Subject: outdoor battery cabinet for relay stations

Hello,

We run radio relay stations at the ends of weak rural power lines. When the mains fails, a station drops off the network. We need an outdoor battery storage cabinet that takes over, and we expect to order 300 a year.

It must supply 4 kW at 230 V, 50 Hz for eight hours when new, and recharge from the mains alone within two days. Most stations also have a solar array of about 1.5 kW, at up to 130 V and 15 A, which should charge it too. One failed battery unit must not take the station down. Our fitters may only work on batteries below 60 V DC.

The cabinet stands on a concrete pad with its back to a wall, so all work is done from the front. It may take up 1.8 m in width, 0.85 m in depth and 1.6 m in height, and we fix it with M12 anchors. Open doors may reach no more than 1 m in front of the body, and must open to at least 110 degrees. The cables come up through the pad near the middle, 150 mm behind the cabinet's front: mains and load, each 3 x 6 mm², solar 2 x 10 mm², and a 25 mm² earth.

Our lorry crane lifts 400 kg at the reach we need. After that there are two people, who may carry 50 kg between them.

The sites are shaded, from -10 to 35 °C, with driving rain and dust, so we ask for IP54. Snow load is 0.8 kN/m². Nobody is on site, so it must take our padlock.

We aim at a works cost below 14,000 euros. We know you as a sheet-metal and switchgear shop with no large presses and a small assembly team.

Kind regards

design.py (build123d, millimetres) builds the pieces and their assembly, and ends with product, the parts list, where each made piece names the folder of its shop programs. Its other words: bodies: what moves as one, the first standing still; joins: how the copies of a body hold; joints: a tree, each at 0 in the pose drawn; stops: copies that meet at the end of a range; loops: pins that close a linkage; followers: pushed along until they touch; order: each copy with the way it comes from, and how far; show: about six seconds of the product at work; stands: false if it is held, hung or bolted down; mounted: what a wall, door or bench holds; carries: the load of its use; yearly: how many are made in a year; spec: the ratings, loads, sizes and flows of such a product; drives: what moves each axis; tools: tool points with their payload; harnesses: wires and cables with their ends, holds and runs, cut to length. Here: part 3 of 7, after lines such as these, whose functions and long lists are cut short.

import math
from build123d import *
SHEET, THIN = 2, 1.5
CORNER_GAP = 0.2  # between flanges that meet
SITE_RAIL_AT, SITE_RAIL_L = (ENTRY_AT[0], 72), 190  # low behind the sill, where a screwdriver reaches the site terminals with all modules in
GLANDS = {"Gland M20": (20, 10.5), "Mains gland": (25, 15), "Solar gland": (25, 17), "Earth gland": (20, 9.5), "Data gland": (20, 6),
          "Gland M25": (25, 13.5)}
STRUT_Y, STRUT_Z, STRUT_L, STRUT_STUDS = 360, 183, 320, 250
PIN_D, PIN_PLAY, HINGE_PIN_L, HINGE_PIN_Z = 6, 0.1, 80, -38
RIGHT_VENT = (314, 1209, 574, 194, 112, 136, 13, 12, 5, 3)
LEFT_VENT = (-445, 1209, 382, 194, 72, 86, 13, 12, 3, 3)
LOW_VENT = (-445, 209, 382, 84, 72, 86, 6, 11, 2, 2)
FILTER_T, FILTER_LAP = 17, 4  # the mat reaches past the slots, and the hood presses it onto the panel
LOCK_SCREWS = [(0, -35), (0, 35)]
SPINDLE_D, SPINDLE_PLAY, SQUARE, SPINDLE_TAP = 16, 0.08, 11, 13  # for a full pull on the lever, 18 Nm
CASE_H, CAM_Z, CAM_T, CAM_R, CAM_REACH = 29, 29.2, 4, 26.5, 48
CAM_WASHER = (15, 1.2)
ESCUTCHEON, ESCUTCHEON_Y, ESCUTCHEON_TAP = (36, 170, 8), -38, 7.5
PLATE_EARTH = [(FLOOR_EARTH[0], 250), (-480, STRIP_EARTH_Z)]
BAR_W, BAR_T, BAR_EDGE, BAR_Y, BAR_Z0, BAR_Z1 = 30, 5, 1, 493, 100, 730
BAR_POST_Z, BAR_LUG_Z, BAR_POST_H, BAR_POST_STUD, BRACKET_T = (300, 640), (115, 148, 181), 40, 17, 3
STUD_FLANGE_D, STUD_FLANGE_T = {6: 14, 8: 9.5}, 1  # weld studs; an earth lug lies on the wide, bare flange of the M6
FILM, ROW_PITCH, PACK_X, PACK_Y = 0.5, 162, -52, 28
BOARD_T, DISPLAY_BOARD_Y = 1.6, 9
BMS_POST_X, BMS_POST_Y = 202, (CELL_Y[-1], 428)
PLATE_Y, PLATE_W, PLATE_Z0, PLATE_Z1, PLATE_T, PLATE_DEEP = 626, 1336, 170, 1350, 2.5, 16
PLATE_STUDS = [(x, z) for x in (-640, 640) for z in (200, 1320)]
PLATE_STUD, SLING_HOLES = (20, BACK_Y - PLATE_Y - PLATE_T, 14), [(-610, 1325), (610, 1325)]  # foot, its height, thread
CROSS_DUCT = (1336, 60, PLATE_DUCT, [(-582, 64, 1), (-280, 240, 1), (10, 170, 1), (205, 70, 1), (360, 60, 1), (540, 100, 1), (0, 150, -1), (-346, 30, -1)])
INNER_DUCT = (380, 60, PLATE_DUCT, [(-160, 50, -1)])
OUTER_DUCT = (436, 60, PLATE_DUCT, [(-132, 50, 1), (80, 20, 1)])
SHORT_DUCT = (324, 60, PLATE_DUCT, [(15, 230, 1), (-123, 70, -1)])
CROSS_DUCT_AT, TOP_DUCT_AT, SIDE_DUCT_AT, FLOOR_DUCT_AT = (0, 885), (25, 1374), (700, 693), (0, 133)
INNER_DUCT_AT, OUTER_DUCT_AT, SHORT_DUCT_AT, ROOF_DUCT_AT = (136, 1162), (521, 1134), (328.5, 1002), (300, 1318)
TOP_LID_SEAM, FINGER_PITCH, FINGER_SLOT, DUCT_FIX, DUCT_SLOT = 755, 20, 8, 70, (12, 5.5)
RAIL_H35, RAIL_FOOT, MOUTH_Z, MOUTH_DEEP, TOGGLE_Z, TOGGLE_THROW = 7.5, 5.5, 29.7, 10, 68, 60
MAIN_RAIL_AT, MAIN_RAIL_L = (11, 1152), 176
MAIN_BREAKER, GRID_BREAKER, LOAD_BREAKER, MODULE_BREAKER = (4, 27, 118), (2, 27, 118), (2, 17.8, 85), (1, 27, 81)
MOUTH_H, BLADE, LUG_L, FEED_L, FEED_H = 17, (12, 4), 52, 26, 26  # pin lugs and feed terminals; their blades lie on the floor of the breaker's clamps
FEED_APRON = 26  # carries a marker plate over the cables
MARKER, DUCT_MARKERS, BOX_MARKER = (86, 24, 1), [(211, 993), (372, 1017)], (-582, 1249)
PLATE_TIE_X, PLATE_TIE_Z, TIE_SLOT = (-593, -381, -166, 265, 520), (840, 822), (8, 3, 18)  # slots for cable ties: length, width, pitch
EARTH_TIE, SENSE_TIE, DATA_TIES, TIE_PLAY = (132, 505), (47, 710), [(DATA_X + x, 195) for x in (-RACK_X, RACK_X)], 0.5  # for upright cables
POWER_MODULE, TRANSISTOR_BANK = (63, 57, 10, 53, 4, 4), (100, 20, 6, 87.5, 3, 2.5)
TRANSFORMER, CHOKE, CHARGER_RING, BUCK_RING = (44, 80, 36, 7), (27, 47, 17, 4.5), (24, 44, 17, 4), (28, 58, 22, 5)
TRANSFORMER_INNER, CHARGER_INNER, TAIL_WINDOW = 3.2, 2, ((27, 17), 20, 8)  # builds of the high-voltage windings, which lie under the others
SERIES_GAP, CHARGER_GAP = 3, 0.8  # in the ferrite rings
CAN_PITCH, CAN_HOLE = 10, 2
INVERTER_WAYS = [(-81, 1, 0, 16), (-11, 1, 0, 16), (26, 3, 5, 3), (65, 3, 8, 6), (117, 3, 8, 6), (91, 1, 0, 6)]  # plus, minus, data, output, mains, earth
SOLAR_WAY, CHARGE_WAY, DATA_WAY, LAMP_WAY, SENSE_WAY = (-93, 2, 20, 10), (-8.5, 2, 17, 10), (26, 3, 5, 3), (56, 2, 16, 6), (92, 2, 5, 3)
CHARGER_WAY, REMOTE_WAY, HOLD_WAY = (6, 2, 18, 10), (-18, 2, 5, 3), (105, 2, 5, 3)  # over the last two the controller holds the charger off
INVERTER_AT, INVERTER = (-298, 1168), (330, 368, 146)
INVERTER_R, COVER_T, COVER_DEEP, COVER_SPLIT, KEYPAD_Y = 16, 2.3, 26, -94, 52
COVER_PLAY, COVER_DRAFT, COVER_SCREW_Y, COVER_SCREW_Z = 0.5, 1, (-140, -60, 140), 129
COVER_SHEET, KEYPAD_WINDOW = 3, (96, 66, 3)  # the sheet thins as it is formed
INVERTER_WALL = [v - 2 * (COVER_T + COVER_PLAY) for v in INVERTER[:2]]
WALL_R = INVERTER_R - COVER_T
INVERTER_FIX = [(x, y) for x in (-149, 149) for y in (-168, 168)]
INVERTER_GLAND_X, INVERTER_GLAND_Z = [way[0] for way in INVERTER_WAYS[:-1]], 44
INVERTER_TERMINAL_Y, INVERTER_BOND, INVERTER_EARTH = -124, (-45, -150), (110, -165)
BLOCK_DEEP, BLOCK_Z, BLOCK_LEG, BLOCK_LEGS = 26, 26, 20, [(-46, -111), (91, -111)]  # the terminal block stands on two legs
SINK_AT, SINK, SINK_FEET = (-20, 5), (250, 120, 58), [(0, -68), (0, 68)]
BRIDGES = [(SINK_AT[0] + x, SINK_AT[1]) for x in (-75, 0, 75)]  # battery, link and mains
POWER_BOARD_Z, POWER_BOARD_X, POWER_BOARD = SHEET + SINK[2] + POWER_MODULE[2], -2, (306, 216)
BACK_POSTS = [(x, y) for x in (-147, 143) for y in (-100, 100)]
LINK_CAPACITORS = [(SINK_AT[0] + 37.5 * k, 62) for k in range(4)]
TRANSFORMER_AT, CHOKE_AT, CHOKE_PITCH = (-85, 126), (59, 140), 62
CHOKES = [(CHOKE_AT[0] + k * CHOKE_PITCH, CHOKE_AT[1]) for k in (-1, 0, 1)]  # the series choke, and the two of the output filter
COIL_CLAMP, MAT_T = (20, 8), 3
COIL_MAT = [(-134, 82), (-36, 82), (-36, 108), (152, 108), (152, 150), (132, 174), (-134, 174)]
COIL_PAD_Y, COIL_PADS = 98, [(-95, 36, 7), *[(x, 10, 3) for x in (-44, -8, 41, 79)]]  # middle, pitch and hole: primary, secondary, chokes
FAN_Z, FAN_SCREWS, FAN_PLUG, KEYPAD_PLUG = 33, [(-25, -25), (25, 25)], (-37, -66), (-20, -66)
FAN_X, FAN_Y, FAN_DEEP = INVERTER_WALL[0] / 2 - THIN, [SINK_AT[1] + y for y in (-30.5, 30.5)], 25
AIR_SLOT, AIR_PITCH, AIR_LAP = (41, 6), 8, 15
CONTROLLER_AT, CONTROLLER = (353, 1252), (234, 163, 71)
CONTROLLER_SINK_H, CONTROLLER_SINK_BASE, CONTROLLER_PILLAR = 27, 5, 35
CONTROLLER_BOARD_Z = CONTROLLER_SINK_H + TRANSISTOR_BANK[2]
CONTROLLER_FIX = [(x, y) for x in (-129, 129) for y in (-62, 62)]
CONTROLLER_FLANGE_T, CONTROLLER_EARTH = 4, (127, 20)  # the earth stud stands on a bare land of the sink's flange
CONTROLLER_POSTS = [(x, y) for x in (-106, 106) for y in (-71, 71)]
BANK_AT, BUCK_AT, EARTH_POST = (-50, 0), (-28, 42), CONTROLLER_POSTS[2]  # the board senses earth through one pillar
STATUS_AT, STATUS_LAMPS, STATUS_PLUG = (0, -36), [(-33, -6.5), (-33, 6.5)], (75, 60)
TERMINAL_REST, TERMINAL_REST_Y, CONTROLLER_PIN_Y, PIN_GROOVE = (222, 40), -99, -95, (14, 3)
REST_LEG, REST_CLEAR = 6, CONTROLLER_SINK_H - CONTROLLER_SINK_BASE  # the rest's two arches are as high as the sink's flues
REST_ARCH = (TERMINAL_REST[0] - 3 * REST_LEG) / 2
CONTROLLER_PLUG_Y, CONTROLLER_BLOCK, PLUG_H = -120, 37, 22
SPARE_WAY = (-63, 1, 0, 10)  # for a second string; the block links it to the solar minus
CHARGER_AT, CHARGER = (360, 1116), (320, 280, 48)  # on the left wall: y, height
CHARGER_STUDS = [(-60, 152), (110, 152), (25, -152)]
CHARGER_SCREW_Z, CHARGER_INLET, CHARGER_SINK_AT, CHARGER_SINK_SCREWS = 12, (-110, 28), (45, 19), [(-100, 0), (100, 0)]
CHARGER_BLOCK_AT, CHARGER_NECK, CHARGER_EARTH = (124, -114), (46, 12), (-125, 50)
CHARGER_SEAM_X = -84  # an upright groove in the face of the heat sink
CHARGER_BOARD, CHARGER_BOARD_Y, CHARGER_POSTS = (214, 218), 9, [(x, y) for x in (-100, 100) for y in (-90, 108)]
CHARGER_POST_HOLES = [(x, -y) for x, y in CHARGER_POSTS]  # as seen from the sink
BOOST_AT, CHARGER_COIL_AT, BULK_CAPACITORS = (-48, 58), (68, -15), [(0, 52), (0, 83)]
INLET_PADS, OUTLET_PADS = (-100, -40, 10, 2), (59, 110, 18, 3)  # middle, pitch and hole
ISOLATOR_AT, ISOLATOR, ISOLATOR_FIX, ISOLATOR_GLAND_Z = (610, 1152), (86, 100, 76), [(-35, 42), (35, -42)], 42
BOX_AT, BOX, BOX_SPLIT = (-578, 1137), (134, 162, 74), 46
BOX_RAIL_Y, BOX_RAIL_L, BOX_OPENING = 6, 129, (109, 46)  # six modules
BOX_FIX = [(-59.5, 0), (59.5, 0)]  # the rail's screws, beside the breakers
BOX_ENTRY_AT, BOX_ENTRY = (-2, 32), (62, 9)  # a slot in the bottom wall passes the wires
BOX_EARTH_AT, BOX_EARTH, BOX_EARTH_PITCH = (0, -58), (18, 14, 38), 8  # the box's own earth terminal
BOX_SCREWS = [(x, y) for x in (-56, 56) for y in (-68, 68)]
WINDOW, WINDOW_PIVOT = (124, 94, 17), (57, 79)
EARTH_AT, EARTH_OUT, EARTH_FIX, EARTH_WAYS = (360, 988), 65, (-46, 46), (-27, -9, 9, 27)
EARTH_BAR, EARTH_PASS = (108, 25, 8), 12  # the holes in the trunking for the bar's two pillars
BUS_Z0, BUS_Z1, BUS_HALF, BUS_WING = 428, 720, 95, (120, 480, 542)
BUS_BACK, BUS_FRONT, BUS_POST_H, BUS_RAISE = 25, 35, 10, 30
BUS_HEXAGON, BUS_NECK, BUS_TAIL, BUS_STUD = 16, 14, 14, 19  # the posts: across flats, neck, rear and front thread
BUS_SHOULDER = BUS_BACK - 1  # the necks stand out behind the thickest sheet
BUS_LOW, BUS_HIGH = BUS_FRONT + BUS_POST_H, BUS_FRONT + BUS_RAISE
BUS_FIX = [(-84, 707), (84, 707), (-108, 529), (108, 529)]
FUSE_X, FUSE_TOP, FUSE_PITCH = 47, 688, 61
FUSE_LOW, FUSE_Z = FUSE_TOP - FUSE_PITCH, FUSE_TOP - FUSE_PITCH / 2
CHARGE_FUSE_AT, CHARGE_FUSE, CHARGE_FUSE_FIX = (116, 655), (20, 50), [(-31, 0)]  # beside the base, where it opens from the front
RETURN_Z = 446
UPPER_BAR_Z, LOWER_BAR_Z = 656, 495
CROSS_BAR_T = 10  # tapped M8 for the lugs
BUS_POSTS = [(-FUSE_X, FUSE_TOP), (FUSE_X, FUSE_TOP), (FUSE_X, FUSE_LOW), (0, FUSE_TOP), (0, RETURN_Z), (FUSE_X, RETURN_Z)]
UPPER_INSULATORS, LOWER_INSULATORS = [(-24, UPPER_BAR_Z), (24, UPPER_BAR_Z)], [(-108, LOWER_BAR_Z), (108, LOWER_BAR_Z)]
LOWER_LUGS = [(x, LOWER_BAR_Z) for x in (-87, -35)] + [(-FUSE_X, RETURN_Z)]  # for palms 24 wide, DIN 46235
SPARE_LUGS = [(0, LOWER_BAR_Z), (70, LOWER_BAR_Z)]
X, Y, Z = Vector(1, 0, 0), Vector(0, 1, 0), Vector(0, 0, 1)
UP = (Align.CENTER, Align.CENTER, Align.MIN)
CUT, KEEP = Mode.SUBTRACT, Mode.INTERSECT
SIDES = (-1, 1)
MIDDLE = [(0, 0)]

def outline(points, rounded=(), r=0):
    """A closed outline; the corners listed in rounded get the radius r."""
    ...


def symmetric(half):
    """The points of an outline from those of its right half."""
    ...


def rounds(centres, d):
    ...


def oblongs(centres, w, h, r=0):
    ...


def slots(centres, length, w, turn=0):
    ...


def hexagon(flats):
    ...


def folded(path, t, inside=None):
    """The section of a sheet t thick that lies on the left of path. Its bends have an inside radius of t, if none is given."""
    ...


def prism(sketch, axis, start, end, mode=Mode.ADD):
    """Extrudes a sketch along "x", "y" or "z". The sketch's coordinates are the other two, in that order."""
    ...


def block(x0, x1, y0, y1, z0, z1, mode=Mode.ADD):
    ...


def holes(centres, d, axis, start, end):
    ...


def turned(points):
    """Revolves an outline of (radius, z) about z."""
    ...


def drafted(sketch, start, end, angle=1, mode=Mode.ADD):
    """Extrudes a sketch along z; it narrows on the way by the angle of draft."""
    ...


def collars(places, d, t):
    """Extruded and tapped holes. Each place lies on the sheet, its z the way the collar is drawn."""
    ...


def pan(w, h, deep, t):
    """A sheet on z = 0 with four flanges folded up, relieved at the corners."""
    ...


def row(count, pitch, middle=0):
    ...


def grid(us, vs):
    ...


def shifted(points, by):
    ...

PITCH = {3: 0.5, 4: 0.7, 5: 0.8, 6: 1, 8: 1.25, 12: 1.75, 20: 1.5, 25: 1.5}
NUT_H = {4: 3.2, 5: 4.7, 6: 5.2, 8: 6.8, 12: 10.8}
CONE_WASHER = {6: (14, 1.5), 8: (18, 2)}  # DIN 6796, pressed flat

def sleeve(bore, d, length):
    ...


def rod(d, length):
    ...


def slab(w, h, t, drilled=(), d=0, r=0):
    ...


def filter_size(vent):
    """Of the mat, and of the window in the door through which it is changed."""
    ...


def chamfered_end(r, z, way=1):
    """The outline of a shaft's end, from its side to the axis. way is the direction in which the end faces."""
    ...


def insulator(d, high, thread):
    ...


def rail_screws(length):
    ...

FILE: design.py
def blades(xs):
    prism(oblongs(grid(xs, [(BLADE[1] - MOUTH_H) / 2]), *BLADE), "y", -MOUTH_DEEP, 0)


def make_pin_lug():
    """Its barrel is crimped on the cable, which comes from +y."""
    with BuildPart() as part:
        with Locations(Rot(-90, 0, 0)):
            Cone(9.5, 8, LUG_L, align=UP)
        blades([0])
    return part.part


def feed_terminal(poles, pitch, _):
    """Insulated clamps that take the cables from +y."""
    xs = row(poles, pitch)
    with BuildPart() as part:
        prism(oblongs(grid(xs, [FEED_L / 2]), pitch - 4, FEED_L, 3), "z", -FEED_H / 2, FEED_H / 2)
        block(xs[0], xs[-1], 0, FEED_L, -FEED_H / 2, 0)
        blades(xs)
        holes(grid(xs, [0]), 18, "y", FEED_L - MOUTH_DEEP, FEED_L)
        holes(grid(xs, [FEED_L / 2]), 10, "z", FEED_H / 2 - 3, FEED_H / 2)
    return part.part


def make_main_feed_terminal():
    with BuildPart() as part:
        add(feed_terminal(*MAIN_BREAKER))
        block(-MARKER[0] / 2, MARKER[0] / 2, FEED_L, FEED_L + FEED_APRON, FEED_H / 2 - 1, FEED_H / 2)
    return part.part


def make_grid_feed_terminal():
    return feed_terminal(*GRID_BREAKER)


def make_marker_plate():
    return slab(*MARKER, r=1)


def duct_fixings(duct):
    return grid(row(2, duct[0] - 2 * DUCT_FIX), [0])


def earth_pillars():
    """They stand in the short duct, and reach through its lid."""
    return grid([EARTH_AT[0] + x - SHORT_DUCT_AT[0] for x in EARTH_FIX], [EARTH_AT[1] - SHORT_DUCT_AT[1]])


def make_duct(duct, pillars=()):
    length, wide, deep, gaps = duct
    w, top = wide / 2 - 1, deep - THIN
    with BuildPart() as part:
        half = [(w, 0), (w, top - 5), (w - 0.6, top - 5), (w - 0.6, top - 2), (w, top - 2), (w, top), (w - THIN, top), (w - THIN, SHEET)]
        prism(outline(symmetric(half)), "x", -length / 2, length / 2)
        prism(oblongs(grid(row(length // FINGER_PITCH - 1, FINGER_PITCH), [0]), FINGER_SLOT, wide), "z", 12, deep, CUT)
        for at, broad, side in gaps:
            prism(oblongs([(at, side * w)], broad, 6), "z", 12, deep, CUT)
        prism(slots(duct_fixings(duct), *DUCT_SLOT), "z", 0, SHEET, CUT)
        if pillars:
            holes(pillars, EARTH_PASS, "z", 0, SHEET)
    return part.part


def make_duct_lid(duct, length=None, pillars=()):
    w, top, length = duct[1] / 2 - 1, duct[2] - THIN, length or duct[0]
    with BuildPart() as part:
        half = [(w, top), (w, top - 2), (w - 0.5, top - 2), (w, top - 4.5), (w + 1, top - 4.5), (w + 1, top + THIN)]
        prism(outline(symmetric(half)), "x", -length / 2, length / 2)
        if pillars:
            holes(pillars, EARTH_PASS, "z", top, top + THIN)
    return part.part


PLATE_DUCTS = {"Cross duct": (CROSS_DUCT, CROSS_DUCT_AT, 0), "Inner duct": (INNER_DUCT, INNER_DUCT_AT, 90),
               "Outer duct": (OUTER_DUCT, OUTER_DUCT_AT, 90), "Short duct": (SHORT_DUCT, SHORT_DUCT_AT, 0)}


def make_mounting_plate():
    m4 = shifted(ISOLATOR_FIX, ISOLATOR_AT) + shifted(CHARGE_FUSE_FIX, CHARGE_FUSE_AT)
    m5 = [p for duct, at, turn in PLATE_DUCTS.values() for p in shifted([q[::-1] if turn else q for q in duct_fixings(duct)], at)]
    m5 += shifted(rail_screws(MAIN_RAIL_L), MAIN_RAIL_AT) + shifted(BOX_FIX, (BOX_AT[0], BOX_AT[1] + BOX_RAIL_Y))
    m5 += shifted(CONTROLLER_FIX, CONTROLLER_AT) + shifted(earth_pillars(), SHORT_DUCT_AT)
    with BuildPart() as part:
        with Locations(Location((0, (PLATE_Z0 + PLATE_Z1) / 2, 0), (180, 0, 0))):
            add(pan(PLATE_W, PLATE_Z1 - PLATE_Z0, PLATE_DEEP, PLATE_T))
        holes(PLATE_STUDS, 10, "z", -PLATE_T, 0)
        holes(shifted([TRANSFORMER_AT, *CHOKES, *BLOCK_LEGS], INVERTER_AT), 20, "z", -PLATE_T, 0)  # for the heads behind the inverter
        holes(SLING_HOLES, 14, "z", -PLATE_T, 0)
        prism(slots(grid(PLATE_TIE_X, row(3, TIE_SLOT[2], sum(PLATE_TIE_Z) / 2)), *TIE_SLOT[:2]), "z", -PLATE_T, 0, CUT)
        prism(slots([(u, z) for x, z in (EARTH_TIE, SENSE_TIE, *DATA_TIES) for u in row(2, TIE_SLOT[2], x)], *TIE_SLOT[:2], 90), "z", -PLATE_T, 0, CUT)
        for d, spots in ((4, m4), (5, m5), (6, shifted([*INVERTER_FIX, INVERTER_BOND], INVERTER_AT) + BUS_FIX + PLATE_EARTH)):
            collars(under(spots, -PLATE_T), d, PLATE_T)
    return part.part


def make_plate_stud():  # welded to the back; its end is M8
    foot, high, thread = PLATE_STUD
    with BuildPart() as part:
        turned([(0, 0), (foot / 2, 0), (foot / 2, high), (4, high), *chamfered_end(4, high + thread)])
    return part.part

# Central bars

def make_bus_base():
    wing, low, high = BUS_WING
    with BuildPart() as part:
        half = [(BUS_HALF, BUS_Z0), (BUS_HALF, low), (wing, low), (wing, high), (BUS_HALF, high), (BUS_HALF, BUS_Z1)]
        prism(outline(symmetric(half), range(12), 5), "z", BUS_BACK, BUS_FRONT)
        holes(BUS_POSTS + [(-FUSE_X, FUSE_LOW)], BUS_NECK, "z", BUS_BACK, BUS_FRONT)
        holes(BUS_FIX + UPPER_INSULATORS + LOWER_INSULATORS + [(FUSE_X, FUSE_Z)], 6.6, "z", BUS_BACK, BUS_FRONT)
    return part.part


def make_bus_spacer():
    return sleeve(6.6, 14, BUS_BACK)


def bus_post(top):
    """Stud M8 at both ends of a hexagon. Its knurled neck is pressed right through the base, so that links are clamped on metal."""
    back = BUS_SHOULDER - BUS_FRONT
    with BuildPart() as part:
        turned(chamfered_end(4, back - BUS_TAIL, -1)[::-1] + chamfered_end(4, top))
        turned([*chamfered_end((BUS_NECK + 0.1) / 2, back, -1)[::-1], ((BUS_NECK + 0.1) / 2, 0), (0, 0)])
        prism(hexagon(BUS_HEXAGON), "z", 0, BUS_POST_H)
    return part.part


def make_bus_post():
    return bus_post(BUS_POST_H + BUS_STUD)


def make_long_bus_post():
    return bus_post(BUS_RAISE + CROSS_BAR_T - BAR_T + BUS_STUD)


def make_bus_sleeve():  # joins the fuse to the upper bar
    return sleeve(8.5, 18, BUS_HIGH - BUS_LOW - SHEET)


def make_bus_washer():
    return sleeve(8.5, 20, BAR_T)


def make_bus_insulator():
    return insulator(20, BUS_RAISE, 6)


def make_negative_bar():
    with BuildPart() as part:
        block(-12.5, 12.5, BUS_Z0, BUS_Z1 - 4, 0, BAR_T)
        holes([(0, FUSE_TOP), (0, RETURN_Z)], 8.4, "z", 0, BAR_T)
    return part.part


def make_negative_link():  # behind the base, from the upright bar to the shunt
    a, b, low = FUSE_X - 12, FUSE_X + 18, RETURN_Z - 15
    with BuildPart() as part:
        prism(outline([(-14, low), (b, low), (b, FUSE_LOW + 14), (a, FUSE_LOW + 14), (a, low + 30), (-14, low + 30)], range(6), 4), "z", -3, 0)
        holes([(0, RETURN_Z), (FUSE_X, RETURN_Z), (FUSE_X, FUSE_LOW)], 8.4, "z", -3, 0)
    return part.part


def make_upper_bar():
    with BuildPart() as part:
        prism(oblongs([(0, UPPER_BAR_Z)], 126, 32, 2), "z", 0, CROSS_BAR_T)
        prism(slots([(-FUSE_X, FUSE_LOW + 14)], 50, 22, 90), "z", 0, CROSS_BAR_T)
        holes([(-FUSE_X, FUSE_LOW)], 8.4, "z", 0, CROSS_BAR_T)
        holes([(0, UPPER_BAR_Z)], 8, "z", 0, CROSS_BAR_T)
        holes(UPPER_INSULATORS, 6.6, "z", 0, CROSS_BAR_T)
    return part.part


def make_lower_bar():
    with BuildPart() as part:
        prism(oblongs([(0, LOWER_BAR_Z)], 236, 34, 2), "z", 0, CROSS_BAR_T)
        prism(slots([(-FUSE_X, RETURN_Z + 22)], 66, 22, 90), "z", 0, CROSS_BAR_T)
        holes(LOWER_LUGS + SPARE_LUGS, 8, "z", 0, CROSS_BAR_T)
        holes(LOWER_INSULATORS, 6.6, "z", 0, CROSS_BAR_T)
    return part.part


def make_fuse():
    """Strip fuse, 61 between M8 studs. Its ends are slotted: with the two nuts slackened it slides out to the left."""
    with BuildPart() as part:
        add(slab(20, FUSE_PITCH + 20, SHEET, grid([0], row(2, FUSE_PITCH)), 8.4, 4))
        prism(oblongs(grid([5], row(2, FUSE_PITCH)), 10, 8.2), "z", 0, SHEET, CUT)
        prism(oblongs(MIDDLE, 22, 34, 2), "z", -3, 7)
    return part.part


def make_shunt():
    with BuildPart() as part:
        add(slab(20, FUSE_PITCH + 20, BAR_T, grid([0], row(2, FUSE_PITCH)), 8.4, 2))
        prism(oblongs(MIDDLE, 20, 30), "z", 3, BAR_T, CUT)
    return part.part


def make_charge_fuse():
    d, long = CHARGE_FUSE
    with BuildPart() as part:
        prism(oblongs([(0, d / 2)], d, d, 6), "y", -long / 2, long / 2)
        prism(slots(shifted(CHARGE_FUSE_FIX, (15, 0)), 42, 12), "z", 0, SHEET)
        holes(CHARGE_FUSE_FIX, 4.5, "z", 0, SHEET)
    return part.part


def make_earth_bar():
    with BuildPart() as part:
        add(slab(*EARTH_BAR, grid(EARTH_FIX, [0]), 5.5))
        holes(grid(EARTH_WAYS, [0]), 6, "z", 0, EARTH_BAR[2])
    return part.part


# Parts that the three power units have in common

def poles(*ways):
    return [x for middle, count, pitch, _ in ways for x in row(count, pitch, middle)]


def terminal_block(x0, x1, deep, high, mouth_z, *ways):
    """Its cable mouths open toward -y, its screws toward +z."""
    with BuildPart() as part:
        block(x0, x1, 0, deep, 0, high)
        for way in ways:
            holes(grid(poles(way), [mouth_z]), way[3], "y", 0, deep / 2)
            holes(grid(poles(way), [deep / 2 - 2]), way[3] / 2 + 1, "z", high - 3, high)
    return part.part


def module_screws(sizes, upright=False):
    return [p[::-1] if upright else p for p in grid(row(2, sizes[3]), [0])]


def make_power_module(sizes):
    long, wide, high, pitch, d, ear = sizes
    with BuildPart() as part:
        prism(oblongs(MIDDLE, pitch - 2 * d - 3, wide, 3), "z", 0, high)
        prism(oblongs(MIDDLE, long, 3 * d, 3), "z", 0, ear)
        holes(module_screws(sizes), d + 0.4, "z", 0, ear)
    return part.part


def make_capacitor(can):
    with BuildPart() as part:
        add(rod(*can))
        fillet(part.edges().sort_by(Axis.Z)[-1], 1.5)
    return part.part


def can_pins(spots, way):
    return [(x + way.X * u, y + way.Y * u) for x, y in spots for u in row(2, CAN_PITCH)]


def ring_core(bore, d, high, build, gap=0):
    with BuildPart() as part:
        with Locations((0, 0, build)):
            add(sleeve(bore, d, high))
        if gap:
            block(-d, 0, -gap / 2, gap / 2, 0, high + 2 * build, CUT)
    return part.part


def ring_winding(bore, d, high, build, inner=0, outer=None):
    """The room that a winding fills, from inner to outer over its core."""
    outer = outer or build
    with BuildPart() as part:
        with BuildSketch(Plane.XZ):
            with Locations(((bore + d) / 4, high / 2 + build)):
                add(oblongs(MIDDLE, (d - bore) / 2 + 2 * outer, high + 2 * outer, outer))
                add(oblongs(MIDDLE, (d - bore) / 2 + 2 * inner, high + 2 * inner, inner), mode=CUT)
        revolve(axis=Axis.Z)
        with Locations((0, 0, high / 2 + build)), PolarLocations((d + build) / 2, 1, 22):
            Box(2 * build, 2, 4, mode=CUT)  # start and finish come out here
    return part.part


def coil_height(sizes):
    return sizes[2] + 2 * sizes[3]


def make_choke_core():
    return ring_core(*CHOKE)


# Inverter

def make_inverter_back():
    with BuildPart() as part:
        add(slab(*INVERTER_WALL, SHEET, INVERTER_FIX, 6.6, WALL_R))
        holes(shifted(SINK_FEET, SINK_AT), 4, "z", 0, SHEET)
        holes(BACK_POSTS, 4.2, "z", 0, SHEET)
        holes(CHOKES + BLOCK_LEGS, 5.5, "z", 0, SHEET)
        holes([TRANSFORMER_AT], 8.4, "z", 0, SHEET)
        prism(slots(shifted([INVERTER_BOND], (20, 0)), 60, 20), "z", 0, SHEET, CUT)  # the earth lug lies on the mounting plate here
    return part.part


def make_inverter_wall():
    """One strip, bent round four corners; its seam is at the top."""
    (w, h), top = INVERTER_WALL, COVER_SCREW_Z + 6
    with BuildPart() as part:
        prism(oblongs(MIDDLE, w, h, WALL_R), "z", SHEET, top)
        prism(oblongs(MIDDLE, w - 2 * THIN, h - 2 * THIN, WALL_R - THIN), "z", SHEET, top, CUT)
        block(-CORNER_GAP, CORNER_GAP, 0, h, 0, top, CUT)
        holes(grid(COVER_SCREW_Y, [COVER_SCREW_Z]), 3, "x", -w, w)
        holes(grid(INVERTER_GLAND_X[:2], [INVERTER_GLAND_Z]), 25.3, "y", -h, 0)  # gland hole M25
        holes(grid(INVERTER_GLAND_X[2:], [INVERTER_GLAND_Z]), 20.3, "y", -h, 0)  # gland hole M20
        prism(slots(grid(row(17, AIR_PITCH, SINK_AT[1]), [FAN_Z - 4]), *AIR_SLOT, 90), "x", -w, 0, CUT)  # air out
        for y in FAN_Y:
            prism(slots(grid(row(7, AIR_PITCH, y), [FAN_Z]), *AIR_SLOT, 90), "x", 0, w, CUT)  # air in
            holes(shifted(FAN_SCREWS, (y, FAN_Z)), 4.5, "x", 0, w)
        prism(slots(grid(row(5, AIR_PITCH, TRANSFORMER_AT[1]), [FAN_Z]), *AIR_SLOT, 90), "x", -w, 0, CUT)  # air out past the coils
    return part.part


def inverter_skin():
    """The outside of both covers, which one tool forms."""
    w, h, top = INVERTER
    with BuildPart() as part:
        drafted(oblongs(MIDDLE, w, h, INVERTER_R), top - COVER_DEEP, top, COVER_DRAFT)
        fillet(part.edges().group_by(Axis.Z)[-1], 5)
    return part.part


def inverter_shell(y0, y1):
    w, _, top = INVERTER
    with BuildPart() as part:
        add(inverter_skin())
        offset(amount=-COVER_T, openings=part.faces().sort_by(Axis.Z)[0])
        holes(grid(COVER_SCREW_Y, [COVER_SCREW_Z]), 3.4, "x", -w, w)
        block(-w, w, y0, y1, 0, top, KEEP)
    return part.part


def make_inverter_cover():
    with BuildPart() as part:
        add(inverter_shell(COVER_SPLIT + 0.3, INVERTER[1]))
        prism(oblongs([(0, KEYPAD_Y)], *KEYPAD_WINDOW), "z", 0, INVERTER[2], CUT)
    return part.part


def make_inverter_terminal_cover():
    return inverter_shell(-INVERTER[1], COVER_SPLIT - 0.3)


def make_inverter_keypad():
    with BuildPart() as part:
        prism(oblongs(MIDDLE, 111, 81, 6), "z", 0, 2)
        prism(oblongs(MIDDLE, 95, 65, 3), "z", -12, 0)
        prism(oblongs([(0, 6)], 69, 39), "z", 0, 2, CUT)
        prism(rounds(grid(row(4, 21), [-28]), 9), "z", 2, 3)
    return part.part


def make_inverter_screen():
    return slab(69, 39, 1.5)


def bridge_screws():
    return [p for at in BRIDGES for p in shifted(module_screws(POWER_MODULE, True), at)]


def make_inverter_heat_sink():
    long, wide, high = SINK
    with BuildPart() as part:
        prism(outline(symmetric([(wide / 2 + 15, 0), (wide / 2 + 15, 4), (wide / 2, 4), (wide / 2, high)]), range(8), 1), "x", -long / 2, long / 2)
        prism(slots(grid(row(16, 7.3), [high / 2 - 4]), high - 12, 5.3, 90), "x", -long / 2, long / 2, CUT)
        holes(SINK_FEET, 4.5, "z", 0, 4)
        holes(shifted(bridge_screws(), (-SINK_AT[0], -SINK_AT[1])), 4, "z", high - 7, high)
    return part.part


def make_inverter_board():
    with BuildPart() as part:
        prism(oblongs([(POWER_BOARD_X, 0)], *POWER_BOARD, 3), "z", 0, BOARD_T)
        holes(BACK_POSTS, 3.2, "z", 0, BOARD_T)
        holes(bridge_screws(), 9, "z", 0, BOARD_T)
        holes(can_pins(LINK_CAPACITORS, Y), CAN_HOLE, "z", 0, BOARD_T)
        for x, pitch, d in COIL_PADS:
            holes(grid(row(2, pitch, x), [COIL_PAD_Y]), d, "z", 0, BOARD_T)
    return part.part


def make_inverter_terminals():  # its legs are screwed to the back, and keep the fitter's push and torque off the solder
    x0, x1 = INVERTER_GLAND_X[0] - 14, INVERTER_GLAND_X[-1] + 14
    with BuildPart() as part:
        with Locations((0, INVERTER_TERMINAL_Y, BLOCK_Z)):
            add(terminal_block(x0, x1, BLOCK_DEEP, POWER_BOARD_Z - BLOCK_Z, INVERTER_GLAND_Z - BLOCK_Z, *INVERTER_WAYS))
        prism(oblongs(BLOCK_LEGS, BLOCK_LEG, BLOCK_DEEP), "z", SHEET, BLOCK_Z)
        holes(BLOCK_LEGS, 5, "z", SHEET, SHEET + 10)
    return part.part


def make_fan_frame():
    with BuildPart() as part:
        add(slab(60, 60, 25, grid(row(2, 50), row(2, 50)), 4, 4))
        holes(MIDDLE, 57, "z", 0, 25)
        Cylinder(15.5, 3, align=UP)
        with PolarLocations(22, 3):
            Box(15, 3, 3, align=UP)
        Cylinder(4, 18, align=UP)
    return part.part


def make_fan_rotor():
    with BuildPart() as part:
        prism(rounds(MIDDLE, 31), "z", 3.2, 24)
        with Locations((0, 0, 14)), PolarLocations(20, 7):
            Box(14, 1.2, 18, rotation=(35, 0, 0))
        holes(MIDDLE, 8.1, "z", 3, 18.1)
    return part.part


def make_transformer_core():
    return ring_core(*TRANSFORMER)


def make_transformer_secondary():
    return ring_winding(*TRANSFORMER, outer=TRANSFORMER_INNER)


def make_transformer_primary():
    at, *window = TAIL_WINDOW
    with BuildPart() as part:
        add(ring_winding(*TRANSFORMER, TRANSFORMER_INNER))
        prism(oblongs([at], *window), "z", coil_height(TRANSFORMER) - TRANSFORMER[3], coil_height(TRANSFORMER), CUT)  # for the secondary's tails
    return part.part


def make_series_core():
    return ring_core(*CHOKE, SERIES_GAP)


def make_coil_mat():  # insulates and cushions the coils
    with BuildPart() as part:
        prism(outline(COIL_MAT, range(len(COIL_MAT)), 3), "z", 0, MAT_T)
        holes(CHOKES, 5.5, "z", 0, MAT_T)
        holes([TRANSFORMER_AT], 8.4, "z", 0, MAT_T)
    return part.part


def make_transformer_clamp():
    return slab(TRANSFORMER[1], *COIL_CLAMP, MIDDLE, 8)


def make_choke_clamp():
    return slab(2 * CHOKE_PITCH + CHOKE[1], *COIL_CLAMP, grid(row(3, CHOKE_PITCH), [0]), 5)


def make_air_duct():  # leads the air of both fans into the heat sink's flues
    long, wide, high = SINK
    with BuildPart() as part:
        hood = folded([(-wide / 2, 0), (-wide / 2, high), (wide / 2, high), (wide / 2, 0)], FILM)
        prism(hood, "x", long / 2 - AIR_LAP, FAN_X - FAN_DEEP - SINK_AT[0] - FILM)
        block(0, long / 2 + FILM, -wide, wide, 0, 6, CUT)
    return part.part


def make_choke_winding():
    return ring_winding(*CHOKE)


# Charge controller

def make_controller_heat_sink():
    w, h, high = CONTROLLER[0] / 2 - 2, CONTROLLER[1] / 2 - 3.5, CONTROLLER_SINK_H
    with BuildPart() as part:
        prism(outline(symmetric([(w + 24, 0), (w + 24, CONTROLLER_FLANGE_T), (w, CONTROLLER_FLANGE_T), (w, high)]), range(8), 1), "y", -h, h)
        prism(slots(grid(row(18, 12.5), [0]), 2 * (high - CONTROLLER_SINK_BASE), 9.5, 90), "y", -h, h, CUT)
        holes(CONTROLLER_FIX, 5.5, "z", 0, CONTROLLER_FLANGE_T)
        holes([CONTROLLER_EARTH], 6, "z", 0, CONTROLLER_FLANGE_T)  # for a self-clinching stud M6
        holes(CONTROLLER_POSTS + shifted(module_screws(TRANSISTOR_BANK), BANK_AT), 3, "z", 0, high)
    return part.part


def make_controller_board():
    (w, rear), front = (v + 5 for v in CONTROLLER_POSTS[-1]), CONTROLLER_PLUG_Y
    with BuildPart() as part:
        block(-w, w, front, rear, 0, BOARD_T)
        holes(CONTROLLER_POSTS, 3.2, "z", 0, BOARD_T)
        holes(shifted(module_screws(TRANSISTOR_BANK), BANK_AT), 6.5, "z", 0, BOARD_T)
    return part.part


def make_terminal_rest():  # bridges the sink's air inlet, takes the screwdriver's push off the board, and shuts in the terminals' solder joints
    (wide, deep), half = PIN_GROOVE, TERMINAL_REST[0] / 2
    with BuildPart() as part:
        add(slab(*TERMINAL_REST, CONTROLLER_BOARD_Z))
        block(-half, half, *row(2, wide, CONTROLLER_PIN_Y - TERMINAL_REST_Y), CONTROLLER_BOARD_Z - deep, CONTROLLER_BOARD_Z, CUT)
        prism(oblongs(grid(row(2, REST_ARCH + REST_LEG), [0]), REST_ARCH, TERMINAL_REST[1]), "z", 0, REST_CLEAR, CUT)
    return part.part


def make_buck_core():
    return ring_core(*BUCK_RING)


def make_buck_winding():
    return ring_winding(*BUCK_RING)


def make_controller_cover():
    (w, h, _), deep = CONTROLLER, 46
    with BuildPart() as part:
        add(pan(w, h, deep, THIN), rotation=(180, 0, 0))
        block(THIN - w / 2, w / 2 - THIN, -h, THIN - h / 2, -deep, -8, CUT)  # the board and its terminals pass here
        prism(oblongs([STATUS_AT], 84, 30, 3), "z", -THIN, 0, CUT)
        holes(CONTROLLER_POSTS, 3.4, "z", -THIN, 0)
    return part.part


def make_status_panel():
    with BuildPart() as part:
        prism(oblongs(MIDDLE, 94, 40, 3), "z", -4, 0)
        prism(oblongs(MIDDLE, 82, 28, 2), "z", 0, THIN)
        add(make_status_lens(), mode=CUT)
    return part.part


def make_status_lens():  # one bridge behind the panel's face carries both lenses
    (x, low), (_, high) = STATUS_LAMPS
    with BuildPart() as part:
        prism(slots([(x, 0)], high - low + 7, 7, 90), "z", -4, -2.5)
        prism(rounds(STATUS_LAMPS, 5), "z", -2.5, 2.5)
    return part.part


def make_solar_terminals():
    return terminal_block(-111, -25, CONTROLLER_BLOCK, 28, PLUG_H / 2, SOLAR_WAY, SPARE_WAY)


def make_battery_terminals():
    return terminal_block(-24.5, 15.5, CONTROLLER_BLOCK, 24, PLUG_H / 2, CHARGE_WAY)


def make_signal_terminals():
    return terminal_block(16, 111, CONTROLLER_BLOCK, 34, PLUG_H / 2, DATA_WAY, LAMP_WAY, SENSE_WAY)


def make_shroud():
    with BuildPart() as part:
        add(slab(16.5, 16, PLUG_H, r=1))
        holes([(0, PLUG_H / 2)], 14, "y", -8, 8)
    return part.part


def make_white_plug():
    with BuildPart() as part:
        add(slab(38, 14, PLUG_H, r=1))
        holes(grid(row(*LAMP_WAY[1:3]), [PLUG_H / 2]), LAMP_WAY[3], "y", -7, 0)
    return part.part


# Mains charger

def make_charger_base():
    w, h = CHARGER[0] / 2 - THIN, CHARGER[1] / 2 - 4
    with BuildPart() as part:
        prism(folded([(-w, 20), (-w, 0), (w, 0), (w, 20)], SHEET), "y", -h, h)
        prism(oblongs([(x, y - math.copysign(8, y)) for x, y in CHARGER_STUDS], 30, 40, 5), "z", 0, SHEET)
        holes(CHARGER_STUDS, 5.5, "z", 0, SHEET)
        holes([(0, CHARGER_SCREW_Z)], 4, "x", -w, w)
    return part.part


def make_charger_case():
    w, h, top = CHARGER
    with BuildPart() as part:
        with Locations(Location((0, 0, top), (180, 0, 0))):
            add(pan(w, h, top - SHEET, THIN))
        grille = [y for middle in row(10, 26) for y in row(3, 7, middle)]
        prism(slots(grid(grille, [29]), 22, 3.5, 90), "x", -w, w, CUT)
        holes([(0, CHARGER_SCREW_Z)], 4.5, "x", -w, w)
        holes([CHARGER_INLET], 20.3, "y", 0, h)  # gland hole M20
        holes(shifted(CHARGER_SINK_SCREWS, CHARGER_SINK_AT), 4.5, "z", top - THIN, top)
        holes(shifted(CHARGER_POST_HOLES, CHARGER_SINK_AT), 8, "z", top - THIN, top)
        prism(oblongs([CHARGER_SINK_AT], POWER_MODULE[1] + 4, POWER_MODULE[0] + 4, 3), "z", top - THIN, top, CUT)  # the module lies on the sink
        prism(oblongs([CHARGER_BLOCK_AT], *(v + 0.2 for v in CHARGER_NECK)), "z", top - THIN, top, CUT)
    return part.part


def make_charger_heat_sink():
    """A closed section whose flues draw air upward."""
    with BuildPart() as part:
        prism(oblongs([(0, 18)], 220, 36, 3), "y", -119, 119)
        prism(oblongs(grid(row(9, 24), [20]), 20, 24, 2), "y", -119, 119, CUT)
        holes([(CHARGER_SEAM_X, 36)], 3, "y", -119, 119)
        holes(CHARGER_SINK_SCREWS + module_screws(POWER_MODULE, True), 4, "z", 0, 18)
        holes(CHARGER_POST_HOLES, 3, "z", 0, 18)
    return part.part


def make_charger_terminals():
    with BuildPart() as part:
        with Locations((0, -11)):
            add(terminal_block(-26, 26, 22, 30, 15, CHARGER_WAY, REMOTE_WAY))
        prism(oblongs([(CHARGER_WAY[0] + 6, 6.5)], 22, 7, 1), "z", 30, 34)  # fuse carrier
        prism(oblongs(MIDDLE, *CHARGER_NECK), "z", -8, 0)
        prism(outline(symmetric([(CHARGER_NECK[0] / 2, -7), (CHARGER_NECK[0] / 2 + 0.6, -THIN)])), "y", -4, 4)  # latches
    return part.part


def make_mains_inlet():
    with BuildPart() as part:
        add(slab(38, 28, 26, r=3))
        prism(rounds(MIDDLE, 20), "z", -8, 0)
        holes(grid(row(3, 10), [0]), 6, "z", 16, 26)
    return part.part


def make_charger_core():
    return ring_core(*CHARGER_RING, CHARGER_GAP)


def make_charger_primary():
    return ring_winding(*CHARGER_RING, outer=CHARGER_INNER)


def make_charger_secondary():
    return ring_winding(*CHARGER_RING, CHARGER_INNER)


def make_charger_board():
    with BuildPart() as part:
        prism(oblongs([(0, CHARGER_BOARD_Y)], *CHARGER_BOARD, 3), "z", 0, BOARD_T)
        holes(CHARGER_POSTS, 3.2, "z", 0, BOARD_T)
        holes(module_screws(POWER_MODULE, True), 9, "z", 0, BOARD_T)
        holes(can_pins(BULK_CAPACITORS, X), CAN_HOLE, "z", 0, BOARD_T)
        u, v, pitch, d = INLET_PADS
        holes(grid([u], row(3, pitch, v)), d, "z", 0, BOARD_T)
        u, v, pitch, d = OUTLET_PADS
        holes(grid(row(2, pitch, u), [v]), d, "z", 0, BOARD_T)
    return part.part


# Isolator and distribution box

def make_isolator_case():
    w, h, top = ISOLATOR
    with BuildPart() as part:
        add(slab(w, h, top, ISOLATOR_FIX, 4.5, 5))
        holes(ISOLATOR_FIX, 9.5, "z", 4, top)
        holes(MIDDLE, 10.1, "z", top - 12, top)
        for s in SIDES:
            holes([(0, ISOLATOR_GLAND_Z)], 25, "y", s * h / 2, s * (h / 2 - 22))
    return part.part


def make_isolator_dial():
    with BuildPart() as part:
        add(sleeve(10.1, 78, 3))
        with PolarLocations(35, 2, 90, 180):
            with Locations((0, 0, 3)):
                Box(5, 1.5, 1, mode=CUT)  # on and off
    return part.part


def make_isolator_knob():
    with BuildPart() as part:
        turned([(0, -15), (5, -15), (5, 0), (27, 0), (25, 8), (0, 8)])
        prism(outline([(0, -33), (10, 0), (0, 33), (-10, 0)], range(4), 2.5), "z", 0, 26)
        holes([(12, 17)], 7, "x", -10, 10)  # padlock
    return part.part


def box_shell(z0, z1, room):
    w, h, _ = BOX
    with BuildPart() as part:
        prism(oblongs(MIDDLE, w, h, 5), "z", z0, z1)
        prism(oblongs(MIDDLE, w - 2 * SHEET, h - 2 * SHEET, 3), "z", *room, CUT)
        prism(rounds(BOX_SCREWS, 12), "z", z0, z1)
    return part.part


def make_box_base():
    with BuildPart() as part:
        add(box_shell(0, BOX_SPLIT, (SHEET, BOX_SPLIT)))
        holes(BOX_SCREWS, 4, "z", BOX_SPLIT - 12, BOX_SPLIT)
        holes(shifted(BOX_FIX, (0, BOX_RAIL_Y)), 5.5, "z", 0, SHEET)
        prism(slots([BOX_ENTRY_AT], *BOX_ENTRY), "y", -BOX[1], 0, CUT)
    return part.part


def make_box_cover():
    top, w = BOX[2], WINDOW[0] / 2
    with BuildPart() as part:
        add(box_shell(BOX_SPLIT, top, (BOX_SPLIT, top - SHEET)))
        holes(BOX_SCREWS, 4.5, "z", BOX_SPLIT, top)
        holes(BOX_SCREWS, 9, "z", top - 6, top)
        prism(oblongs([(0, BOX_RAIL_Y)], *BOX_OPENING), "z", top - SHEET, top, CUT)  # cover window for modular devices
        for s in SIDES:
            prism(slots([(WINDOW_PIVOT[0], WINDOW_PIVOT[1] - 1.5)], 10, 7, 90), "x", s * (w - 23), s * (w - 17))
        holes([WINDOW_PIVOT], 3.2, "x", 16 - w, w - 16)
    return part.part


def make_box_window():
    w, h, deep = WINDOW
    with BuildPart() as part:
        prism(oblongs([(0, BOX_RAIL_Y)], w, h, 4), "z", BOX[2], BOX[2] + deep)
        prism(outline([(WINDOW_PIVOT[0] - 4, BOX[2] + 9), (WINDOW_PIVOT[0] - 4, BOX[2] + deep), (WINDOW_PIVOT[0] - 16, BOX[2] + deep)]), "x", -w, w, CUT)
        prism(oblongs([(0, BOX_RAIL_Y - 6)], w - 4, h - 16, 2), "z", BOX[2], BOX[2] + deep - 2, CUT)
        prism(slots([(WINDOW_PIVOT[0] - 4, WINDOW_PIVOT[1])], 15, 7), "x", 23.2 - w / 2, w / 2 - 23.2)
        prism(rounds([WINDOW_PIVOT], 3), "x", 17 - w / 2, w / 2 - 17)
    return part.part


def make_earth_terminal():
    with BuildPart() as part:
        add(slab(*BOX_EARTH, r=1))
        holes(grid(row(2, BOX_EARTH_PITCH), [BOX_ENTRY_AT[1] - SHEET]), 5.5, "y", -BOX_EARTH[1], MOUTH_DEEP - BOX_EARTH[1] / 2)
        holes(grid(row(2, BOX_EARTH_PITCH), [0]), 5, "z", BOX_EARTH[2] - 2, BOX_EARTH[2])
    return part.part


# The list of pieces

GREY, BLACK, ZINC = "#b1b3ae paint", "#232427 paint", "zinc steel"
STEEL, PLATE_STEEL, GALVANISED, COPPER, STAINLESS = "steel DC01", "mild steel S235", "galvanised steel DX51D", "copper ETP", "stainless steel 304"
pieces = {}


def made(names, material, finish, **more):
    for name in names.split(", "):
        pieces[name] = {"folder": name.lower().replace(" ", "_").replace("-", "_"), "material": material, "finish": finish, **more}


def bought(name, what, material, finish, grams, **more):
    pieces[name] = {"bought": what, "material": material, "finish": finish, "grams": grams, **more}


def thread(d, start, end, male=False):
    start, end = ((0, 0, p) if isinstance(p, (int, float)) else p for p in (start, end))
    return {"male": male, "d": d, "pitch": PITCH[d], "from": list(start), "to": list(end)}


def standard(name):
    """The entry of a fastener, from its name."""
    kind, size = name.rsplit(" ", 1)
    norms = {"Pan screw": "ISO7045", "Button screw": "ISO7380", "Bolt": "ISO4017", "Nut": "ISO4032", "Rivet": "RIVET", "Standoff": "STANDOFF", "Stud": "STUD",
             "Tapping screw": "TAPPING"}
    if kind in norms:
        pieces[name] = {"bought": f"{norms[kind]} {size}", "finish": GREY if kind == "Stud" else ZINC}
        return
    d, length = map(int, size[1:].split("x"))
    if kind == "Weld stud":
        bought(name, f"weld stud M{d} x {length}, flange {STUD_FLANGE_D[d]}, steel 4.8", PLATE_STEEL, ZINC, round(0.006 * d * d * length, 1),
               threads=[thread(d, STUD_FLANGE_T, length, True)])
    else:
        bought(name, f"male-female hexagon standoff M{d} x {length} + 6, brass", "brass C360", "brass", round(0.024 * d * d * length, 1),
               threads=[thread(d, 0, -6, True), thread(d, length, length - 5)])


made("Plinth side, Plinth beam, Plinth bearer, Anchor tab, Plate stud", PLATE_STEEL, GREY)
made("Plinth fascia, Right side, Left side, Floor, Top, Back, Roof, Roof soffit, Roof cheek, Roof rail", GALVANISED, GREY)
made("Left door, Right door, Meeting strip, Right vent, Left vent, Low vent, Right hood, Left hood, Low hood", GALVANISED, GREY)
made("Rating plate, Strike, Crank pin", STAINLESS, "stainless steel")
made("Upright gasket, Left gasket, Right gasket, End seal, Gland gasket", "foam", "black rubber")  # closed-cell EPDM
made("Right hinge lug, Left hinge lug, Right hinge leaf", "structural steel S355", ZINC)
made("Left hinge leaf", PLATE_STEEL, ZINC)
made("Lock cam, Rod link, Upper rod, Lower rod, Bus spacer", PLATE_STEEL, ZINC)  # the rods are bright drawn
made("Right post, Left post, Rack foot, Rack rail, Support angle, Bar bracket, Data strip", PLATE_STEEL, ZINC)
made("Gland plate, Mounting plate, Charger base", GALVANISED, ZINC)
made("Heat spreader", "aluminium 6061-T6", "aluminium")
made("Rod guide, Inverter heat sink", "aluminium 6063-T6", "aluminium")
made("Rod tip", "acetal (POM)", "#b9b5a6 plastic")
made("Module tray, Module lid, Module front, Rack ear", STEEL, BLACK)
made("Module handle, Hold-down bar", PLATE_STEEL, BLACK)
made("End plate, Pressure plate", "structural steel S355", BLACK)
made("Pressure pad", "foam", "black rubber")  # firm microcellular polyurethane
made("Cell separator, Pack liner, Air duct", "PC V0", "#c9c45a plastic")
made("Cross link, Row link, Plus link, Minus link", "aluminium 1350", "aluminium")
made("Plus strap, Minus strap, Negative bar, Negative link, Upper bar, Lower bar, Bus sleeve, Bus washer", COPPER, "copper")
made("Rack bar", COPPER, "silver")
made("Contact pin", COPPER, "copper", set=True)
made("Contact jaw", "beryllium copper", "silver")  # mill-hardened strip
made("Jaw block", "PBT-GF30 V0", "black plastic")
made("Display bezel, Breaker bezel", "PC-ABS V0", "#2e2f33 plastic")
made("Marker plate", "ABS", "#e4e6ea plastic")
made("Light pipe", "PC", "#4fd060 plastic")
made("Bus post, Long bus post", "brass C360", "nickel")
made("Earth bar", "brass C360", "brass")
made("Management board, Display board, Inverter board, Controller board, Charger board", "FR4", "green plastic")
made("Bus base, Terminal rest", "GPO-3 laminate", "black plastic")
made("Inverter back, Inverter wall", STEEL, "#8f9194 paint")
made("Inverter cover", "PC-ABS V0", "#97989a plastic")
made("Inverter terminal cover", "PC-ABS V0", "#4f5a66 plastic")
made("Controller cover", STEEL, "#4b4e52 paint")
made("Controller heat sink", "aluminium 6063-T6", "#35373a paint")
made("Charger case", STEEL, "#565c64 paint")
made("Charger heat sink", "aluminium 6063-T6", "#46505c paint")
made("Transformer primary, Transformer secondary, Charger primary, Charger secondary", "copper winding", "copper")
made("Series winding, Choke winding, Buck winding, Boost winding", "copper winding", "copper")
made("Transformer clamp, Choke clamp", "G10 laminate", "#b9bd7a plastic")
made("Coil mat", "silicone", "grey rubber")
made("Breaker tongue", COPPER, "silver")

pieces.update({"E-clip": {"bought": "DIN6799 4", "finish": "stainless steel"}, "Clinch nut": {"bought": "CLINCH M5", "finish": ZINC},
               "Hinge pin": {"bought": f"ISO2338 {PIN_D}x{HINGE_PIN_L}", "material": STAINLESS, "finish": "stainless steel"},
               "Rail rivet": {"bought": "RIVET 4x4", "material": PLATE_STEEL, "finish": ZINC}, "Lug stud": {"bought": "STUD M8x20", "finish": ZINC},
               "Earth stud": {"bought": "STUD M6x16", "finish": ZINC}})
for size, length in ((6, 12), (6, 20), (8, 16)):
    bought(f"Washer bolt M{size}x{length}", f"hexagon bolt M{size} x {length} with captive conical washer, DIN 6900-5, 8.8", PLATE_STEEL, ZINC,
           round(0.006 * size * size * (length + 2.5 * size)), threads=[thread(size, 0, CONE_WASHER[size][1] - length, True)])

for size, (_, thick) in CONE_WASHER.items():
    bought(f"Washer nut M{size}", f"hexagon nut M{size} with captive conical washer, class 8", PLATE_STEEL, ZINC, 2 * size - 8,
           threads=[thread(size, thick, thick + NUT_H[size])])
bought("Anchor stud", "concrete anchor M12, projecting end", PLATE_STEEL, ZINC, 32, threads=[thread(12, 0, 36, True)])
bought("Anchor nut", "hexagon flange nut M12, flange 26", PLATE_STEEL, ZINC, 21, threads=[thread(12, 0, NUT_H[12])])
bought("Eye nut", "eye nut M8, DIN 582", PLATE_STEEL, ZINC, 50, threads=[thread(8, 0, 10)])
bought("Cage nut", "cage nut M6 in its spring clip, for 9.5 square holes", "spring steel", ZINC, 5, threads=[thread(6, -SHEET, 5)])
bought("Cam screw", "pan head screw M5 x 12 with captive large washer, ISO 10644", PLATE_STEEL, ZINC, 4.5, threads=[thread(5, 0, CAM_WASHER[1] - 12, True)])
for name, vent in (("Right", RIGHT_VENT), ("Left", LEFT_VENT), ("Low", LOW_VENT)):
    long, high = filter_size(vent)
    bought(f"{name} filter mat", f"enclosure filter mat, polyester fleece of 350 g/m2, class G4, {FILTER_T} thick, cut {long} x {high}", "felt",
           "#5c6158 plastic", round(350e-6 * long * high))
HANDLE = "swing handle with sealed spindle and gasket, for a padlock, IP65"
bought("Escutcheon", HANDLE, "zinc", BLACK, 260, threads=[thread(5, (*p, -SHEET), (*p, -SHEET - ESCUTCHEON_TAP)) for p in LOCK_SCREWS])
bought("Escutcheon gasket", HANDLE, "foam", "black rubber", 1)
bought("Lock spindle", HANDLE, STAINLESS, "stainless steel", 95, threads=[thread(5, CAM_Z + CAM_T, CAM_Z + CAM_T - SPINDLE_TAP)])
bought("Lock lever", HANDLE, "zinc", BLACK, 130)
bought("Lock case", "die-cast bearing case for a swing handle, with quarter-turn stop", "zinc", ZINC, 150)
for name, kind, (bore, across, high, _), grams in (("Transformer", "nanocrystalline", TRANSFORMER, 740), ("Series", "gapped ferrite, 108 nH,", CHOKE, 92),
                                                   ("Choke", "sendust, 74 nH,", CHOKE, 115), ("Buck", "sendust, 128 nH,", BUCK_RING, 260),
                                                   ("Charger", "gapped ferrite, 300 nH,", CHARGER_RING, 86)):
    material = "ceramic ferrite MnZn" if "ferrite" in kind else "powder core iron" if "sendust" in kind else "nanocrystalline iron ribbon"
    bought(f"{name} core", f"epoxy-coated ring core, {kind} {across} x {bore} x {high}", material, "dark grey plastic", grams)
bought("Tip pin", "spring pin 3 x 12, ISO 8752, stainless", "stainless spring steel 301", "stainless steel", 0.4)
for name, (size, seal) in GLANDS.items():
    bought(name, f"cable gland M{size} x 1.5, nylon, IP68, seal for cable {seal}", "PA6", "black plastic" if size == 25 else "light grey plastic", size - 7,
           threads=[thread(size, 0, -8, True)])
for size in (20, 25):
    bought(f"Locknut M{size}", f"gland locknut M{size} x 1.5, nylon", "PA6", "light grey plastic", 2, threads=[thread(size, 0, 5)])
bought("Brass gland", "brass cable gland M25 x 1.5, IP68", "brass C360", "brass", 60, threads=[thread(25, 0, -8, True)])
bought("Strut", f"slotted strut channel 41 x 41 x 2.5, {STRUT_L} long", GALVANISED, ZINC, 930)
bought("Lamp", "LED cabinet lamp 48 V 8 W", "PC", "#c4c2bb plastic", 380)
bought("Lamp clip", "LED cabinet lamp 48 V 8 W", STAINLESS, "stainless steel", 30)
bought("Door switch", "door switch with sprung plunger, 1 NC 1 NO, 60 V 2 A", "PA6-GF30", "black plastic", 45)
bought("Switch plunger", "door switch with sprung plunger, 1 NC 1 NO, 60 V 2 A", "acetal (POM)", "black plastic", 4)
bought("Rack insulator", "busbar insulator 40 high M8", "BMC with brass inserts", "red plastic", 80, threads=[thread(8, 0, 14), thread(8, 40, 26)])
bought("Stud insulator", "busbar insulator 40 high M8, with a stud at one end", "BMC with brass inserts", "red plastic", 90,
       threads=[thread(8, 0, -BAR_POST_STUD, True), thread(8, 40, 26)])
bought("Bus insulator", "slim busbar insulator 30 high M6", "BMC with brass inserts", "black plastic", 18, threads=[thread(6, 0, 10.5), thread(6, 30, 19.5)])
bought("Data socket", "float-mounted blind-mate signal socket 8-way 30 V 1 A", "PBT-GF30 V0", "black plastic", 9)
bought("Data plug", "blind-mate signal plug 8-way 30 V 1 A", "PBT-GF30 V0", "black plastic", 7)
bought("Cell", "prismatic cell 3.2 V 100 Ah, 160 x 50 x 116", "aluminium case, blue film", "blue plastic", 1950)
bought("Cell heater", "self-adhesive heating film 51.2 V 150 W with thermostat 45 C and thermal fuse", "polyimide film, etched foil", "#c98a2a plastic", 110)
bought("Heater fuse", "sleeved fuse 5 A 250 V DC 20 kA with weld tab and lead", "copper", "black plastic", 12)
bought("Thermal pad", "insulating thermal pad 280 x 100 x 0.5", "glass-reinforced silicone", "grey plastic", 30)
bought("Board terminal", "two-pole surface-mount terminal M6 60 V 120 A", "PA6 V0 with brass posts", "brass", 40,
       threads=[thread(6, (BMS_POST_X, y, 0), (BMS_POST_X, y, -10)) for y in BMS_POST_Y])
bought("Module display", "OLED display 2.2 inch, I2C, 3.3 V 0.2 W", "glass with brass pins", "#16171c plastic", 12)
bought("Data jack", "stacked RJ45 socket 2 x 1, shielded", "brass C260", "#55575a plastic", 10)
bought("Power button", "push button for boards 12 V 50 mA", "PC with brass pins", "#3c9a48 plastic", 2)
for rail, length in (("Main rail", MAIN_RAIL_L), ("Box rail", BOX_RAIL_L)):
    bought(rail, f"DIN rail 35 x 7.5, {length} long", STEEL, ZINC, round(0.37 * length))
bought("Module rail", "DIN rail 35 x 7.5, 80 long, unplated", STEEL, BLACK, 30)  # welded into the tray and coated with it
bought("Site rail", f"DIN rail 35 x 7.5, {SITE_RAIL_L} long, unplated", STEEL, GREY, round(0.37 * SITE_RAIL_L))  # welded to the floor and coated with it
